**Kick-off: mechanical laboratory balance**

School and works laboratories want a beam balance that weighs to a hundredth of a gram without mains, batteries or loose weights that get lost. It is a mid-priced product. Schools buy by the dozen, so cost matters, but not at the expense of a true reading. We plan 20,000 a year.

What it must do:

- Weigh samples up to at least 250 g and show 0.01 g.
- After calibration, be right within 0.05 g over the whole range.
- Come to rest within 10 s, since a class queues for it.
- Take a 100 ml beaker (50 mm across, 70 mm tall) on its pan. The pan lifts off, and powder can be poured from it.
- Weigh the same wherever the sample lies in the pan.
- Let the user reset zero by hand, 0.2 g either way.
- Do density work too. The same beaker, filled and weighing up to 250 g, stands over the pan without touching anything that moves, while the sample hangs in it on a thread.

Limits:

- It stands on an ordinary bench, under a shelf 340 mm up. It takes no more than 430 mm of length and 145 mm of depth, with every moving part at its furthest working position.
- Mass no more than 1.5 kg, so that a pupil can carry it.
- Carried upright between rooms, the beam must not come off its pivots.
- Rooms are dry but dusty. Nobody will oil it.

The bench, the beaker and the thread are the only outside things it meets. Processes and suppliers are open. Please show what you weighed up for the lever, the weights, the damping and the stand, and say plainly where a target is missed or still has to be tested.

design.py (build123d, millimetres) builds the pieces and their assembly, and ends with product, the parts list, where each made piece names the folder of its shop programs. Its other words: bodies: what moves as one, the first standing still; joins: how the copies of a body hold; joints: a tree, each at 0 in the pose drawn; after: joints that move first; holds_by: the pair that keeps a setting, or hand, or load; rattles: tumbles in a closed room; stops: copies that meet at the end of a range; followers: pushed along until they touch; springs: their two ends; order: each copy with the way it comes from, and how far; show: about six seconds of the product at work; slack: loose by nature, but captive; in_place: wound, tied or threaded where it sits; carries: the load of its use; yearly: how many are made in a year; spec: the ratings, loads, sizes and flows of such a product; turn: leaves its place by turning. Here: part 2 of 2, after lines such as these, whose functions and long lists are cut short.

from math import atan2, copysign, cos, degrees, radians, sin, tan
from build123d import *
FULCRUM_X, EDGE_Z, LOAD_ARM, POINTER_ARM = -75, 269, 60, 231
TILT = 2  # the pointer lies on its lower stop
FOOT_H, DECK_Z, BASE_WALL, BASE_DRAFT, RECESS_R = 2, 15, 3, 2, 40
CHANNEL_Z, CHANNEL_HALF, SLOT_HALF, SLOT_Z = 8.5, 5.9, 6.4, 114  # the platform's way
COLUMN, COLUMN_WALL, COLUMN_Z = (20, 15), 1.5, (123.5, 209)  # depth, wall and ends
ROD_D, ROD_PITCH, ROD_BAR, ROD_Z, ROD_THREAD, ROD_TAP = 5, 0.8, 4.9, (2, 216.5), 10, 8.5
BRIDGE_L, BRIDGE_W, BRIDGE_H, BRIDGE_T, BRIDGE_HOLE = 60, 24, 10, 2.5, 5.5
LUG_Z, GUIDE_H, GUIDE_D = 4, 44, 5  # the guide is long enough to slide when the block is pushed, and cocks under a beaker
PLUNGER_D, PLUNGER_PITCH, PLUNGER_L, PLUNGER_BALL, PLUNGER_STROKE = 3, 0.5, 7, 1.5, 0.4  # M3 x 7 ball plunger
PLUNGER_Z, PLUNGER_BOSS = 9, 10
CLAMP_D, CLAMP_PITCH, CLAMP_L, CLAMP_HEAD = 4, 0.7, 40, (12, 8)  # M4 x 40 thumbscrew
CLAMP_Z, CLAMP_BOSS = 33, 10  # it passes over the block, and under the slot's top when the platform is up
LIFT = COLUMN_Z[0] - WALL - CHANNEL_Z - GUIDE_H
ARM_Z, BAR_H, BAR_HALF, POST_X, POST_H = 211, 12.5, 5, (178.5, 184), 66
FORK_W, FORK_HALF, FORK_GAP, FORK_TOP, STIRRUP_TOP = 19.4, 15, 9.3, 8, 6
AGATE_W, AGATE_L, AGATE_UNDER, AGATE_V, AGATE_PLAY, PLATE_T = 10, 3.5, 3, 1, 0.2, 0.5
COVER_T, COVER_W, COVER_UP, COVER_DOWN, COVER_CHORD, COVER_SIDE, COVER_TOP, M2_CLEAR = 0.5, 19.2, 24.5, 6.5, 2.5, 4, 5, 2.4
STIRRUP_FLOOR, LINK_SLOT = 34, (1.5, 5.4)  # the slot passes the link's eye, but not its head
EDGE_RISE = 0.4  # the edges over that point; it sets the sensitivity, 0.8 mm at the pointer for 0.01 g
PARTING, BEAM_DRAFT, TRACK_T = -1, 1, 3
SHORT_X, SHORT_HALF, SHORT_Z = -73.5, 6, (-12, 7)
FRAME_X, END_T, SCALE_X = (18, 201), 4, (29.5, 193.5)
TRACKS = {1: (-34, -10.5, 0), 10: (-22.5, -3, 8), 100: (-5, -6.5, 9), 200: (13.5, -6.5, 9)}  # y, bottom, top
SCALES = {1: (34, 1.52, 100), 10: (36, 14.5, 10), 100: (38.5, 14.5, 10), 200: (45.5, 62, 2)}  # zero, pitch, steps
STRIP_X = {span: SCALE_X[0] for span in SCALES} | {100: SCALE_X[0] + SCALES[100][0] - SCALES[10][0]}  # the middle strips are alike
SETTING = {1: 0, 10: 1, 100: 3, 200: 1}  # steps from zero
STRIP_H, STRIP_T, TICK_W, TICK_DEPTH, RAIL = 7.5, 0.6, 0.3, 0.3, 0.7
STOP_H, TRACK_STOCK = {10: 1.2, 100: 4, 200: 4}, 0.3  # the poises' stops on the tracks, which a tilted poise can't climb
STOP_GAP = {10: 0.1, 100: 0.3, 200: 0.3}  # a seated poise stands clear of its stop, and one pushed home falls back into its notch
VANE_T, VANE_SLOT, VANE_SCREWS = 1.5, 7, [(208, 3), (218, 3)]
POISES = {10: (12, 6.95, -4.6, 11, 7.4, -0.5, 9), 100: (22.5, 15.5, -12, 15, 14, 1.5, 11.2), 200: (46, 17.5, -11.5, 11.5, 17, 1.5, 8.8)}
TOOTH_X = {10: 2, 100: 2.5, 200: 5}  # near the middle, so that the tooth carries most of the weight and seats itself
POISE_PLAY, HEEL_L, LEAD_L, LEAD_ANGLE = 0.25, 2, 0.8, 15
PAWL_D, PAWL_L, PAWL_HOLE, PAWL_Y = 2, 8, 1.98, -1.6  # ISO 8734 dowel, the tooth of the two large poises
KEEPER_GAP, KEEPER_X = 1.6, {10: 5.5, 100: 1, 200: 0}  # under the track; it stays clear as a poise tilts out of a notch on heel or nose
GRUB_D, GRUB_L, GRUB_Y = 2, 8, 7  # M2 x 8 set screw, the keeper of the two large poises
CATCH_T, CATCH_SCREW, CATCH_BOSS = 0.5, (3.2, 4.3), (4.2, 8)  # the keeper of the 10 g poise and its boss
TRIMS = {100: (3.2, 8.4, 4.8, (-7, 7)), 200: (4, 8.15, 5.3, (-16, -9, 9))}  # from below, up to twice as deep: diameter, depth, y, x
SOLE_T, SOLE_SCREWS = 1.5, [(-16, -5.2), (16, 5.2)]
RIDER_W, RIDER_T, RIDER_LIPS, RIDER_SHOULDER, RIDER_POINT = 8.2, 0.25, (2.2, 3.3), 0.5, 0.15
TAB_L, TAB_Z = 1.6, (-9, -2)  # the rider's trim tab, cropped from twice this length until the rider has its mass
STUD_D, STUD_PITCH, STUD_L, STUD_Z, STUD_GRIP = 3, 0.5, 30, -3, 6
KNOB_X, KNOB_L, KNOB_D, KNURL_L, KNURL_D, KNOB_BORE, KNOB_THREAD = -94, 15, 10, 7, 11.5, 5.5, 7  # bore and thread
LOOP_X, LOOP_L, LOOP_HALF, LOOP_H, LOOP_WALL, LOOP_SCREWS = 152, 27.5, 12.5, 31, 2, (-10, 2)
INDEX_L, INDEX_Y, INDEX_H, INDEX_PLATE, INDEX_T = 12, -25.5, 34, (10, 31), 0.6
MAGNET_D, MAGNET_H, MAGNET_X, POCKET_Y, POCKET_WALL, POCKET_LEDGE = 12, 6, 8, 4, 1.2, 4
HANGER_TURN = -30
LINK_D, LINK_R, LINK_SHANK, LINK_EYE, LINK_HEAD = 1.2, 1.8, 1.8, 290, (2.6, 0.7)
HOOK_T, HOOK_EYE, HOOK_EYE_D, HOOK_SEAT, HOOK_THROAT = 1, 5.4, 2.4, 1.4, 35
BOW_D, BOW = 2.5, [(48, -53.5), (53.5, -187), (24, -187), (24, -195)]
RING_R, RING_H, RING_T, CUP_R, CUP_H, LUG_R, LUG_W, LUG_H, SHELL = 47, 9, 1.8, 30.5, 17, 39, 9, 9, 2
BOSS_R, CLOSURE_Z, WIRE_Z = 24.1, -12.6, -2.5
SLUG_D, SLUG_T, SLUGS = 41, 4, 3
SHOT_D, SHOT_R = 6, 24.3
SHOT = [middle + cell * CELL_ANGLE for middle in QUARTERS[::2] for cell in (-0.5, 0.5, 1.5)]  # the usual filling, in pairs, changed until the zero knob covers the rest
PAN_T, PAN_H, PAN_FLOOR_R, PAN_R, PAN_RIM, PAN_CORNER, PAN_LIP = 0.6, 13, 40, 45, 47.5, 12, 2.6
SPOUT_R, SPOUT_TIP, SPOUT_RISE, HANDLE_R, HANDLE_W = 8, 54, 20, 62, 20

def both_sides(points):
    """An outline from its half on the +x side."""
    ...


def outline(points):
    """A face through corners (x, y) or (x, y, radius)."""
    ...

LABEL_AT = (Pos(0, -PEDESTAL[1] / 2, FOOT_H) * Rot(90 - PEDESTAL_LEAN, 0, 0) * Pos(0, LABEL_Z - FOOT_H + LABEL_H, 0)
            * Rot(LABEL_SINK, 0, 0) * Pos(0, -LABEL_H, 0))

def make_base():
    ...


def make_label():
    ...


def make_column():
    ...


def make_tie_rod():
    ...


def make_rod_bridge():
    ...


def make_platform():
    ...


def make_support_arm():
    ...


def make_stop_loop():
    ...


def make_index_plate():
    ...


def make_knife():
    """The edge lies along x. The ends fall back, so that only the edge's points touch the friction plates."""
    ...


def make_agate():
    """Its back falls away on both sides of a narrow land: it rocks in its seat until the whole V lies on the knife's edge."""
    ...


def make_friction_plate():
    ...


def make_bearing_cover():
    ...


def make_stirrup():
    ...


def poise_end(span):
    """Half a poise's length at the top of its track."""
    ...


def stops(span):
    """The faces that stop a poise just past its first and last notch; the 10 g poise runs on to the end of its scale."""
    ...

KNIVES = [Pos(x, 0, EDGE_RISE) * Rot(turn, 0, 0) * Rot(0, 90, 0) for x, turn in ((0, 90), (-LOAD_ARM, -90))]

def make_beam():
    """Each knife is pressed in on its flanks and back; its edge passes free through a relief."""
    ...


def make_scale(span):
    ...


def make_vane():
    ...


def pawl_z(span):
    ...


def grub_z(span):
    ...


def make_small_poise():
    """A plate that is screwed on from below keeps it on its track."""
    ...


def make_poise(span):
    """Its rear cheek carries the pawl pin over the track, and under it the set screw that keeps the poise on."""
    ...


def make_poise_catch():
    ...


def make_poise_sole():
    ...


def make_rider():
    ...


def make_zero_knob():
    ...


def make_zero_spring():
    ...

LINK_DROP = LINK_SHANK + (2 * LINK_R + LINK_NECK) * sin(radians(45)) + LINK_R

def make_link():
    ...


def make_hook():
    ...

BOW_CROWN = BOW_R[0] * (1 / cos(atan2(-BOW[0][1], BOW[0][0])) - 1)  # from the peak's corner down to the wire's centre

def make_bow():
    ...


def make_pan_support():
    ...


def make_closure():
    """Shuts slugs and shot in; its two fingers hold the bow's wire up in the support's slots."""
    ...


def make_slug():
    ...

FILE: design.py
def pan_form(grow):
    """All that lies over the pan's inner face (grow = 0) or its outer face (grow = PAN_T)."""
    with BuildPart() as form:
        with BuildSketch(Plane.XZ):
            add(outline(both_sides([(PAN_FLOOR_R, PAN_T, PAN_CORNER), (PAN_R, PAN_H, PAN_LIP), (75, PAN_H), (75, PAN_H + 25)])))
            if grow:
                offset(amount=grow, kind=Kind.INTERSECTION)
            split(bisect_by=Plane.YZ)
        revolve()
        for turn in 90, -90:
            with Locations(Rot(0, 0, turn) * Pos(SPOUT_TIP, 0, PAN_H) * Rot(0, 90 - SPOUT_RISE, 0) * Pos(-SPOUT_R, 0, -10)):
                Cylinder(SPOUT_R + grow, 28, rotation=(0, 0, 180))
        spouts = [e for e in form.edges() if e.geom_type in (GeomType.BSPLINE, GeomType.ELLIPSE) and e.center().Z < PAN_H + 0.1]
        fillet(spouts, PAN_LIP - 0.2 - grow)
    return form.part

def make_pan():
    with BuildPart() as pan:
        add(pan_form(PAN_T))
        add(pan_form(0), mode=Mode.SUBTRACT)
        with BuildSketch(Plane.XY.offset(-1)):
            Circle(PAN_RIM)
            Ellipse(14, SPOUT_TIP + 2)
            add(outline([(40, -HANDLE_W / 2 - 3), (HANDLE_R, -HANDLE_W / 2 + 2, 4), (HANDLE_R, HANDLE_W / 2 - 2, 4), (40, HANDLE_W / 2 + 3)]))
        extrude(amount=PAN_H + 2, mode=Mode.INTERSECT)
    return pan.part


# ---------------------------------------------------------------- bought
def make_screw(diameter, length, head, height):
    with BuildPart() as screw:
        Cylinder(head / 2, height, align=(Align.CENTER, Align.CENTER, Align.MIN))
        fillet(screw.edges().sort_by(Axis.Z)[-1], 0.55 * height)
        Cylinder(diameter / 2, length, align=(Align.CENTER, Align.CENTER, Align.MAX))
    return screw.part


def make_countersunk_screw():
    with BuildPart() as screw:
        Cone(1.5, 3.36, 1.86, align=(Align.CENTER, Align.CENTER, Align.MAX))
        Cylinder(1.5, 12, align=(Align.CENTER, Align.CENTER, Align.MAX))
    return screw.part


def make_round(diameter, length, hole=0):
    with BuildPart() as piece:
        Cylinder(diameter / 2, length, align=(Align.CENTER, Align.CENTER, Align.MIN))
        if hole:
            Hole(hole / 2)
    return piece.part


def make_grub_screw():
    with BuildPart() as screw:
        Cylinder(GRUB_D / 2, GRUB_L, align=(Align.CENTER, Align.CENTER, Align.MAX))
        with BuildSketch():
            RegularPolygon(0.45, 6, major_radius=False)
        extrude(amount=-3, mode=Mode.SUBTRACT)
    return screw.part


def make_pawl_pin():
    with BuildPart() as pin:
        Cylinder(PAWL_D / 2, PAWL_L, align=(Align.CENTER, Align.CENTER, Align.MIN))
        chamfer(pin.edges().filter_by(GeomType.CIRCLE), 0.15)
    return pin.part


def make_plunger_body():
    """Set on a gauge rod before fitting. It presses its ball on the tie rod, which brakes the empty platform while its thumbscrew is loose."""
    with BuildPart() as body:
        Cylinder(PLUNGER_D / 2, PLUNGER_L, align=(Align.CENTER, Align.CENTER, Align.MAX))
        chamfer(body.edges().filter_by(GeomType.CIRCLE), 0.25)
        Hole(PLUNGER_BALL / 2 + 0.05, 4.3)
        with Locations((0, 0, -PLUNGER_L)):
            Box(PLUNGER_D, 0.4, 1, mode=Mode.SUBTRACT)
    return body.part


def make_thumbscrew():
    """Its flat point clamps the platform on the tie rod."""
    with BuildPart() as screw:
        Cylinder(CLAMP_HEAD[0] / 2, CLAMP_HEAD[1], align=(Align.CENTER, Align.CENTER, Align.MIN))
        chamfer(screw.edges().filter_by(GeomType.CIRCLE), 0.5)
        Cylinder(CLAMP_D / 2, CLAMP_L, align=(Align.CENTER, Align.CENTER, Align.MAX))
    return screw.part


def make_ball(diameter, z=0):
    with BuildPart() as ball:
        with Locations((0, 0, z)):
            Sphere(diameter / 2)
    return ball.part


def make_nut():
    with BuildPart() as nut:
        with BuildSketch():
            RegularPolygon(4, 6, major_radius=False)
            Circle(ROD_D / 2, mode=Mode.SUBTRACT)
        extrude(amount=4.7)
    return nut.part


# ---------------------------------------------------------------- places
UPRIGHT = Rot(90, 0, 0)  # a flat piece with its face toward the viewer
FULCRUM = Pos(FULCRUM_X, 0, EDGE_Z)
BEAM = FULCRUM * Rot(0, TILT, 0) * Pos(0, 0, -EDGE_RISE)
LOAD = Pos((BEAM * Pos(-LOAD_ARM, 0, EDGE_RISE)).position)
LINK = LOAD * Pos(0, 0, -STIRRUP_FLOOR) * Rot(0, 0, HANGER_TURN)
HOOK = LINK * Pos(0, 0, -LINK_DROP + LINK_D / 2 - HOOK_EYE_D / 2 - HOOK_EYE)
SUPPORT = HOOK * Pos(0, 0, BOW_CROWN + BOW[1][1] - WIRE_Z)
LOOP = Pos(LOOP_X, 0, EDGE_Z - EDGE_RISE)
MAGNET_AT = Pos(0, POCKET_Y, 0) * Rot(0, 0, 1) * Pos(MAGNET_X, MAGNET_H, 0) * UPRIGHT
BRIDGE_Z = DECK_Z - BASE_WALL
PLUNGER = Pos((ROD_BAR + PLUNGER_STROKE) / 2, 0, CHANNEL_Z + PLUNGER_Z) * Rot(0, -90, 0)
CLAMP = Pos(-ROD_BAR / 2 - CLAMP_L, 0, CHANNEL_Z + CLAMP_Z) * Rot(0, -90, 0)
POSTS = [pivot * Rot(0, 0, turn) * Pos(0, -FORK_HALF, 0) * UPRIGHT for pivot in (FULCRUM, LOAD) for turn in (0, 180)]
SEATS = [post * Rot(0, 0, turn) for post, turn in zip(POSTS, (0, 0, 180, 180))]
COVERS = [post * Pos(0, top - COVER_UP, 0) for post, top in zip(POSTS, (FORK_TOP, FORK_TOP, STIRRUP_TOP, STIRRUP_TOP))]
VANE_AT = BEAM * Pos(0, -VANE_T / 2, PARTING) * Rot(BEAM_DRAFT, 0, 0) * Pos(0, VANE_T, -PARTING) * UPRIGHT


def station(span):
    return SCALES[span][0] + SETTING[span] * SCALES[span][1]


def poise_at(span):
    return BEAM * Pos(station(span), TRACKS[span][0] - STRIP_T / 2, 0)


def scale_at(span):
    """Each strip lies on its track's drafted face, one millimetre under the top."""
    y, _, top = TRACKS[span]
    lean = BEAM_DRAFT if top - 1 <= PARTING else -BEAM_DRAFT
    return BEAM * Pos(STRIP_X[span], y - TRACK_T / 2, PARTING) * Rot(90 + lean, 0, 0) * Pos(0, top - 1 - STRIP_H - PARTING, 0)


def on_stud(x):
    return BEAM * Pos(x, 0, STUD_Z) * Rot(0, 90, 0)


def point(place, *local):
    return list((place * Pos(*local or (0, 0, 0))).position)


def way(place, *local):
    return list((place * Pos(*local)).position - place.position)


if __name__ == "__main__":
    knife, agate, friction_plate, cover, slug = make_knife(), make_agate(), make_friction_plate(), make_bearing_cover(), make_slug()
    screw, loop_screw, closure_screw = make_screw(2, 5, 4, 1.6), make_countersunk_screw(), make_screw(2.9, 9.5, 5.5, 2.4)
    magnet, shot = make_round(MAGNET_D, MAGNET_H), make_ball(SHOT_D)
    pawl, grub = make_pawl_pin(), make_grub_screw()
    sole, catch = poise_at(200) * Pos(0, 0, POISES[200][2] - SOLE_T), poise_at(10) * Pos(0, 0, POISES[10][2] - CATCH_T)
    assembly = Compound(children=[
        Location() * make_base(),  # Base-1
        LABEL_AT * make_label(),  # Label-1
        Pos(0, 0, CHANNEL_Z) * make_platform(),  # Platform-1
        PLUNGER * make_plunger_body(),  # Plunger body-1
        PLUNGER * Pos(0, 0, -PLUNGER_STROKE / 2) * make_ball(PLUNGER_BALL, PLUNGER_STROKE - PLUNGER_BALL / 2),  # Plunger ball-1
        Pos(0, 0, COLUMN_Z[0]) * make_column(),  # Column-1
        Pos(0, 0, ARM_Z) * make_support_arm(),  # Support arm-1
        Pos(0, 0, ROD_Z[0]) * make_tie_rod(),  # Tie rod-1
        Pos(0, 0, BRIDGE_Z) * make_rod_bridge(),  # Rod bridge-1
        Pos(0, 0, BRIDGE_Z - BRIDGE_T - 1) * make_round(10, 1, 5.3),  # Washer-1
        Pos(0, 0, BRIDGE_Z - BRIDGE_T - 5.7) * make_nut(),  # Nut-1
        CLAMP * make_thumbscrew(),  # Thumbscrew-1
        LOOP * make_stop_loop(),  # Stop loop-1
        *[LOOP * Pos(POST_X[1] - LOOP_X, 0, z) * Rot(0, 90, 0) * loop_screw for z in LOOP_SCREWS],  # Loop screw
        *[LOOP * Rot(turn, 0, 0) * MAGNET_AT * magnet for turn in (0, 180)],  # Magnet
        LOOP * Pos(0, INDEX_Y, 0) * Rot(0, 0, 1) * Pos(INDEX_PLATE[0] / 2 + 0.5, 0, 0) * UPRIGHT * make_index_plate(),  # Index plate-1
        *[seat * Pos(0, 0, -PLATE_T - AGATE_L) * agate for seat in SEATS],  # Agate bearing
        *[seat * Pos(0, 0, -PLATE_T) * friction_plate for seat in SEATS],  # Friction plate
        *[place * cover for place in COVERS],  # Bearing cover
        *[place * Pos(0, 0, COVER_T) * screw for place in COVERS],  # Screw
        BEAM * make_beam(),  # Beam-1
        *[BEAM * place * knife for place in KNIVES],  # Knife
        scale_at(1) * make_scale(1),  # Front scale-1
        *[scale_at(span) * make_scale(10) for span in (10, 100)],  # Middle scale
        scale_at(200) * make_scale(200),  # Rear scale-1
        VANE_AT * make_vane(),  # Damper vane-1
        *[VANE_AT * Pos(x, z, 0) * Rot(180, 0, 0) * screw for x, z in VANE_SCREWS],  # Vane screw
        BEAM * Pos(station(1), TRACKS[1][0], 0) * make_rider(),  # Rider-1
        poise_at(10) * make_small_poise(),  # Poise 10 g-1
        poise_at(100) * make_poise(100),  # Poise 100 g-1
        poise_at(200) * make_poise(200),  # Poise 200 g-1

        *[poise_at(span) * Pos(TOOTH_X[span], PAWL_Y, pawl_z(span)) * Rot(-90, 0, 0) * pawl for span in TRIMS],  # Pawl pin
        *[poise_at(span) * Pos(KEEPER_X[span], GRUB_Y, grub_z(span)) * Rot(-90, 0, 0) * grub for span in TRIMS],  # Keeper screw
        sole * make_poise_sole(),  # Poise sole-1
        *[sole * Pos(x, y, 0) * Rot(180, 0, 0) * screw for x, y in SOLE_SCREWS],  # Screw
        catch * make_poise_catch(),  # Poise catch-1
        catch * Pos(*CATCH_SCREW) * Rot(180, 0, 0) * screw,  # Screw-7
        on_stud(SHORT_X + STUD_GRIP - STUD_L) * Rot(180, 0, 0) * make_screw(STUD_D, STUD_L, 5.7, 1.65),  # Zero stud-1
        on_stud(KNOB_X) * make_zero_knob(),  # Zero knob-1
        on_stud(KNOB_X + KNOB_THREAD) * make_zero_spring(),  # Zero spring-1
        LOAD * make_stirrup(),  # Stirrup-1
        LINK * make_link(),  # Link-1
        HOOK * Rot(0, 0, -90) * UPRIGHT * Pos(0, 0, -HOOK_T / 2) * make_hook(),  # Hook-1
        HOOK * Pos(0, 0, BOW_CROWN) * make_bow(),  # Bow-1
        SUPPORT * make_pan_support(),  # Pan support-1
        *[SUPPORT * Pos(0, 0, CLOSURE_Z + k * SLUG_T) * slug for k in range(SLUGS)],  # Slug
        *[SUPPORT * Rot(0, 0, angle) * Pos(SHOT_R, 0, CLOSURE_Z + k * SHOT_D) * shot for k in (1.5, 0.5) for angle in SHOT],  # Shot
        SUPPORT * Pos(0, 0, CLOSURE_Z) * make_closure(),  # Closure-1
        *[SUPPORT * Pos(0, y, CLOSURE_Z - SHELL) * Rot(180, 0, 0) * closure_screw for y in (BOSS_R, -BOSS_R)],  # Closure screw
        SUPPORT * Pos(0, 0, SHELL) * Rot(0, 0, 240) * make_pan(),  # Pan-1
    ])

def made(folder, material, finish, **more):
    return {"folder": folder, "material": material, "finish": finish, **more}


def thread(male, start, length, diameter=ROD_D, pitch=ROD_PITCH):
    return {"male": male, "d": diameter, "pitch": pitch, "from": [0, 0, start], "to": [0, 0, start + length]}


def put(name, side=None, travel=30):
    return {"put": [name], "from": side, "travel": travel} if side else {"put": [name]}


def travel(span):
    """From stop to stop."""
    if span == 1:
        return [SCALE_X[0] + RIDER_W / 2 - station(span), SCALE_X[1] - RIDER_W / 2 - TAB_L - station(span)]
    (x0, x1), lean = stops(span), 1.2 if span == 10 else 0  # out of its notches, a poise's foot leans forward
    return [x0 + poise_end(span) - station(span), x1 - poise_end(span) - lean - station(span)]


def poise_joint(span):
    """A poise tilts on its heel as its tooth leaves a notch, at most until its keeper meets the track, or the 10 g poise leans on its stop."""
    heel = LEAD_L - poise_end(span)
    tilt = degrees(STOP_GAP[span] / STOP_H[span]) + BEAM_DRAFT if span == 10 else degrees(KEEPER_GAP / (KEEPER_X[span] - heel))
    return {"name": f"poise {span}", "type": "turn-slide", "on": "beam", "moves": f"poise {span}", "axis": ALONG, "about": FRONT,
            "at": point(poise_at(span), heel, 0, TRACKS[span][2]), "holds_by": [TEETH[span], "Beam-1"],
            "range": {"slide": travel(span), "turn": [0, 0.9 * tilt]}}


UP, DOWN, FRONT, BACK, LEFT, RIGHT, ALONG = [0, 0, 1], [0, 0, -1], [0, -1, 0], [0, 1, 0], [-1, 0, 0], [1, 0, 0], way(BEAM, 1, 0, 0)
STRIPS, WEIGHTS = ["Front scale-1", "Middle scale-1", "Middle scale-2", "Rear scale-1"], [f"Slug-{k + 1}" for k in range(SLUGS)]
BALLS = [f"Shot-{k + 1}" for k in range(2 * len(SHOT))]
PIVOT_PARTS = ["Agate bearing", "Friction plate", "Bearing cover", "Screw"]
TEETH = {10: "Poise 10 g-1", 100: "Pawl pin-1", 200: "Pawl pin-2"}
PLUNGER_NAME = "ball plunger M3 x 7, slot, steel, 1.5 to 3 N"
GREY, CAST, STAINLESS = "#a9aca6 paint", "aluminium A380", "stainless steel 304"
product = {
    "name": "Quadruple beam balance",
    "yearly": 20000,
    "pieces": {
        "Base": made("base", CAST, GREY),
        "Label": made("label", "PVC", "#b5121b plastic"),
        "Platform": made("platform", CAST, GREY, threads=[{"male": False, "d": CLAMP_D, "pitch": CLAMP_PITCH,
                                                           "from": [1 - CLAMP_BOSS, 0, CLAMP_Z], "to": [-GUIDE_D / 2, 0, CLAMP_Z]}]),
        "Column": made("column", "aluminium 6063-T6", "#a80f16 paint"),
        "Support arm": made("support_arm", CAST, GREY, threads=[thread(False, COLUMN_Z[1] - ARM_Z, ROD_TAP)]),
        "Tie rod": made("tie_rod", "steel C45", "zinc steel",
                        threads=[thread(True, z, ROD_THREAD) for z in (0, ROD_Z[1] - ROD_Z[0] - ROD_THREAD)]),
        "Rod bridge": made("rod_bridge", "structural steel S355", "zinc steel"),
        "Stop loop": made("stop_loop", CAST, GREY),
        "Index plate": made("index_plate", "aluminium 5052-H32", "dark grey paint", inside="white paint"),
        "Friction plate": made("friction_plate", "stainless spring steel 301", "stainless steel"),
        "Bearing cover": made("bearing_cover", STAINLESS, "stainless steel"),
        "Beam": made("beam", CAST, "black paint"),
        "Knife": made("knife", "tool steel O1", "steel"),
        **{f"{place} scale": made(f"{place.lower()}_scale", "aluminium 5052-H32", "white paint", inside="black paint")
           for place in ("Front", "Middle", "Rear")},
        "Damper vane": made("vane", "aluminium 5052-H32", "aluminium"),
        # the trim tab and trim holes are made to their usual size here; the maker cuts each to suit, after plating
        "Rider": made("rider", STAINLESS, "stainless steel", set=True),
        "Poise 10 g": made("poise_10", "zinc", "nickel"),
        "Poise 100 g": made("poise_100", "zinc", "nickel"),
        "Poise 200 g": made("poise_200", "zinc", "#2a2b2e nickel"),  # black nickel
        "Poise catch": made("poise_catch", STAINLESS, "stainless steel"),
        "Poise sole": made("poise_sole", STAINLESS, "stainless steel"),  # not magnetic: it comes near the damper
        "Zero knob": made("zero_knob", "brass C360", "nickel", threads=[thread(False, 0, KNOB_THREAD, STUD_D, STUD_PITCH)]),
        "Zero spring": made("zero_spring", "spring steel", "blackened steel"),
        "Stirrup": made("stirrup", "zinc", "black paint"),
        # link, bow and rider are of half-hard stock, which the grade's name doesn't say
        "Link": made("link", STAINLESS, "stainless steel"),
        "Hook": made("hook", STAINLESS, "stainless steel"),
        "Bow": made("bow", STAINLESS, "stainless steel"),
        "Pan support": made("pan_support", "ABS", "#1c1d24 plastic"),
        "Closure": made("closure", "ABS", "#1c1d24 plastic"),
        "Slug": made("slug", "galvanised steel DX51D", "zinc steel"),
        "Pan": made("pan", STAINLESS, "stainless steel"),
        "Agate bearing": {"bought": "self-aligning agate V bearing 10 h8 x 4 x 3.5, 120 degrees, rocker back", "material": "agate",
                          "finish": "#8d8fa3 plastic", "grams": 0.35},
        "Plunger body": {"bought": PLUNGER_NAME, "material": "mild steel", "finish": "blackened steel", "grams": 0.29,
                         "threads": [thread(True, -PLUNGER_L, PLUNGER_L, PLUNGER_D, PLUNGER_PITCH)]},
        "Plunger ball": {"bought": PLUNGER_NAME, "material": "hardened steel", "finish": "hardened steel", "grams": 0.014},
        "Thumbscrew": {"bought": "knurled thumbscrew M4 x 40, brass, flat point, head 12 x 8", "material": "brass", "finish": "brass",
                       "grams": 11, "threads": [thread(True, -CLAMP_L, CLAMP_L, CLAMP_D, CLAMP_PITCH)]},
        "Magnet": {"bought": "MAGNET 12x6"},  # neodymium; unlike poles face each other across the vane
        "Washer": {"bought": "ISO7089 M5"},
        "Nut": {"bought": "ISO4032 M5"},
        "Screw": {"bought": "ISO7045 M2x5"},
        "Vane screw": {"bought": "ISO7045 M2x5", "material": "brass", "finish": "brass"},  # the magnets would pull on steel
        "Loop screw": {"bought": "ISO10642 M3x12"},
        "Closure screw": {"bought": "TAPPING 2.9x9.5"},
        "Zero stud": {"bought": "button head screw ISO 7380 M3 x 30, class 10.9, threaded to the head", "material": "alloy steel 10.9",
                      "finish": "zinc steel", "grams": 1.9, "threads": [thread(True, -STUD_L, STUD_L, STUD_D, STUD_PITCH)]},
        "Shot": {"bought": "BALL 6", "rattles": True},
        "Pawl pin": {"bought": "hardened dowel pin 2 m6 x 8, steel, ISO 8734", "material": "hardened steel, 60 HRC",
                     "finish": "ground steel", "grams": 0.2},
        "Keeper screw": {"bought": "ISO4026 M2x8"},
    },
    "bodies": {
        "stand": ["Base-1"],
        "platform": ["Platform-1", "Plunger body-1", "Plunger ball-1"],  # the ball stands pressed in by half its stroke
        "thumbscrew": ["Thumbscrew-1"],
        "beam": ["Beam-1", "Knife-1", "Knife-2", *STRIPS, "Damper vane-1", "Vane screw-1", "Vane screw-2", "Zero stud-1", "Zero spring-1"],
        "rider": ["Rider-1"],
        "poise 10": ["Poise 10 g-1", "Poise catch-1", "Screw-7"],
        "poise 100": ["Poise 100 g-1", "Pawl pin-1", "Keeper screw-1"],
        "poise 200": ["Poise 200 g-1", "Pawl pin-2", "Keeper screw-2", "Poise sole-1", "Screw-5", "Screw-6"],
        "knob": ["Zero knob-1"],
        "stirrup": ["Stirrup-1", *[f"{name}-{k}" for name in PIVOT_PARTS for k in (3, 4)]],
        "hook": ["Link-1", "Hook-1"],  # the hook also swings in the link's eye
        "pan": ["Bow-1", "Pan support-1", *WEIGHTS, *BALLS, "Closure-1", "Closure screw-1", "Closure screw-2", "Pan-1"],
    },
    "joins": [
        ["Label-1", "Base-1", "glue"], ["Index plate-1", "Stop loop-1", "glue"],
        ["Magnet-1", "Stop loop-1", "glue"], ["Magnet-2", "Stop loop-1", "glue"],
        ["Knife-1", "Beam-1", "press"], ["Knife-2", "Beam-1", "press"], *[[strip, "Beam-1", "glue"] for strip in STRIPS],
        ["Pawl pin-1", "Poise 100 g-1", "press"], ["Pawl pin-2", "Poise 200 g-1", "press"],
        ["Keeper screw-1", "Poise 100 g-1", "glue"], ["Keeper screw-2", "Poise 200 g-1", "glue"],  # thread lock
        ["Zero stud-1", "Beam-1", "glue"], ["Plunger body-1", "Platform-1", "glue"],  # thread lock
        ["Hook-1", "Link-1", "linked"], ["Pan-1", "Pan support-1", "rests"],
    ],
    "joints": [
        {"name": "beam", "type": "hinge", "on": "stand", "moves": "beam", "at": point(FULCRUM), "axis": FRONT,
         "range": [0, 2 * TILT], "holds_by": "load"},
        {"name": "stirrup", "type": "hinge", "on": "beam", "moves": "stirrup", "at": point(LOAD), "axis": FRONT, "range": [-15.5, 11.5], "slack": True},
        {"name": "swivel", "type": "hinge", "on": "stirrup", "moves": "hook", "at": point(LINK), "axis": UP},
        {"name": "swing", "type": "hinge", "on": "hook", "moves": "pan", "at": point(HOOK), "axis": way(HOOK, -1, 0, 0), "slack": True},
        {"name": "rider", "type": "slide", "on": "beam", "moves": "rider", "at": point(poise_at(1)), "axis": ALONG,
         "range": travel(1), "holds_by": ["Rider-1", "Beam-1"]},
        *[poise_joint(span) for span in POISES],
        {"name": "zero", "type": "screw", "on": "beam", "moves": "knob", "at": point(on_stud(KNOB_X)), "axis": ALONG, "pitch": STUD_PITCH,
         "range": [360 * (x - KNOB_X) / STUD_PITCH for x in (SHORT_X + STUD_GRIP - STUD_L, SHORT_X - KNOB_L)],
         "holds_by": ["Zero spring-1", "Zero knob-1"]},
        # the pan is swung aside while the platform passes it; under a beaker the guide also cocks on the rod
        {"name": "lift", "type": "slide", "on": "stand", "moves": "platform", "at": [0, 0, CHANNEL_Z + (LUG_Z + GUIDE_H) / 2], "axis": UP,
         "range": [0, LIFT], "after": {"swing": 45}, "holds_by": ["Thumbscrew-1", "Tie rod-1"]},
        # drawn tight, the thumbscrew holds the platform at any height; it is eased while the platform is moved
        {"name": "clamp", "type": "screw", "on": "platform", "moves": "thumbscrew", "at": point(CLAMP), "axis": LEFT, "pitch": CLAMP_PITCH,
         "range": [0, 720], "holds_by": ["Thumbscrew-1", "Tie rod-1"]},
    ],
    "stops": [{"joint": "beam", "at": at, "between": ["Beam-1", "Stop loop-1"]} for at in (0, 2 * TILT)],
    "followers": [{"joint": f"poise {span}.turn", "between": [TEETH[span], "Beam-1"], "toward": -1} for span in POISES],
    "springs": [{"copy": "Zero spring-1", "from": ["knob", point(on_stud(KNOB_X + KNOB_THREAD))], "to": ["beam", point(on_stud(SHORT_X))]}],
    "order": [
        put("Base-1"), put("Label-1", FRONT),
        {"group": "platform", "steps": [put("Platform-1"), {"put": ["Plunger body-1", "Plunger ball-1"], "from": RIGHT, "travel": 15}]},
        {"put": ["@platform"], "path": [[0, 0, 12], [-70, 0, 0]]},
        put("Column-1", UP), put("Support arm-1", UP), put("Tie rod-1", DOWN, 215),
        put("Rod bridge-1", DOWN), put("Washer-1", DOWN), put("Nut-1", DOWN),
        put("Thumbscrew-1", LEFT, 45),
        {"group": "loop", "steps": [put("Stop loop-1"), put("Magnet-1", LEFT), put("Magnet-2", LEFT), put("Index plate-1", FRONT)]},
        put("@loop", LEFT), {"put": ["Loop screw-1", "Loop screw-2"], "from": RIGHT, "travel": 20},
        put("Agate bearing-1", FRONT), put("Agate bearing-2", BACK),
        {"group": "beam", "steps": [
            # the knives' punch is ground to their ends' slope and relieved at the point; its shoulder stops on the beam
            put("Beam-1"), put("Knife-1", FRONT), put("Knife-2", FRONT), put(STRIPS[0], FRONT),
            {"put": ["Rider-1"], "path": [[0, 7.5, 0], way(BEAM, 0, 0, -20)]},
            *[{"put": [strip], "path": [[0, -2, 0], way(BEAM, 0, 0, 20)]} for strip in STRIPS[1:]],
            put("Poise 10 g-1", way(BEAM, 0, 0, 1)), put("Poise catch-1", DOWN), put("Screw-7", way(BEAM, 0, 0, -1), 15),
            *[step for k, span in enumerate(TRIMS, 1) for step in (
                {"group": f"poise {span}", "steps": [put(f"Poise {span} g-1"), put(TEETH[span], BACK)]},
                put(f"@poise {span}", way(BEAM, 0, 0, 1)), put(f"Keeper screw-{k}", BACK))],
            put("Poise sole-1", DOWN), {"put": ["Screw-5", "Screw-6"], "from": way(BEAM, 0, 0, -1), "travel": 15},
            put("Damper vane-1", BACK), {"put": ["Vane screw-1", "Vane screw-2"], "from": way(VANE_AT, 0, 0, -1), "travel": 15},
            put("Zero spring-1", way(BEAM, -1, 0, 0)), put("Zero knob-1", way(BEAM, -1, 0, 0)), put("Zero stud-1", way(BEAM, -1, 0, 0), 35)]},
        {"put": ["@beam"], "path": [[0, 0, 10], [-6, 0, 0], [0, 0, 60]]},
        *[put(f"{name}-{k}", side) for k, side in ((1, FRONT), (2, BACK)) for name in PIVOT_PARTS[1:]],
        # the finished link drops eye first through the foot's slot; pliers twist the eye open for the hook, and shut
        {"group": "stirrup", "steps": [put("Stirrup-1"), put("Hook-1", DOWN), {"put": ["Link-1"], "in_place": "opened"}]},
        put("@stirrup", DOWN),
        *[put(f"{name}-{k}", side) for name in PIVOT_PARTS for k, side in ((3, FRONT), (4, BACK))],
        # the cup is filled mouth up, two balls to a cell, and is screwed shut before the hanger is carried
        {"group": "hanger", "steps": [
            put("Bow-1"), {"put": ["Pan support-1"], "path": [[0, 0, 18], way(HOOK, 0, -70, 0)]},
            *[put(name, DOWN) for name in reversed(WEIGHTS)],
            *[{"put": layer, "from": DOWN, "travel": 20} for layer in (BALLS[:len(SHOT)], BALLS[len(SHOT):])],
            put("Closure-1", DOWN), {"put": ["Closure screw-1", "Closure screw-2"], "from": DOWN, "travel": 15}]},
        {"put": ["@hanger"], "path": [way(HOOK * Rot(-HOOK_THROAT, 0, 0), 0, -10, 0), way(HOOK, 0, -80, 0)]},
        {"put": ["Pan-1"], "turn": {"at": point(SUPPORT), "axis": UP, "angle": -30}, "path": [[0, 0, 15], way(HOOK, 0, -110, 0)]},
    ],
    "show": [
        {"move": {"poise 200.slide": -62}, "seconds": 1},
        {"move": {"poise 100.slide": -43.5, "poise 10.slide": -14.5}, "seconds": 1},
        {"move": {"beam": 3.2, "stirrup": -3.2}, "seconds": 0.8},
        {"move": {"beam": TILT, "stirrup": -TILT, "zero": 360}, "seconds": 1},
        {"move": {"rider": 120, "beam": 0, "stirrup": 0}, "seconds": 1.2},
        {"move": {"rider": 0, "beam": TILT, "stirrup": -TILT}, "seconds": 1.2},
    ],
    "spec": {"size": [380, 128, 287], "grams": 1320},
    "carries": [{"on": ["Pan-1"], "newtons": 3.1}, {"on": ["Platform-1"], "newtons": 2.5}],  # 311 g, and a beaker of water
}
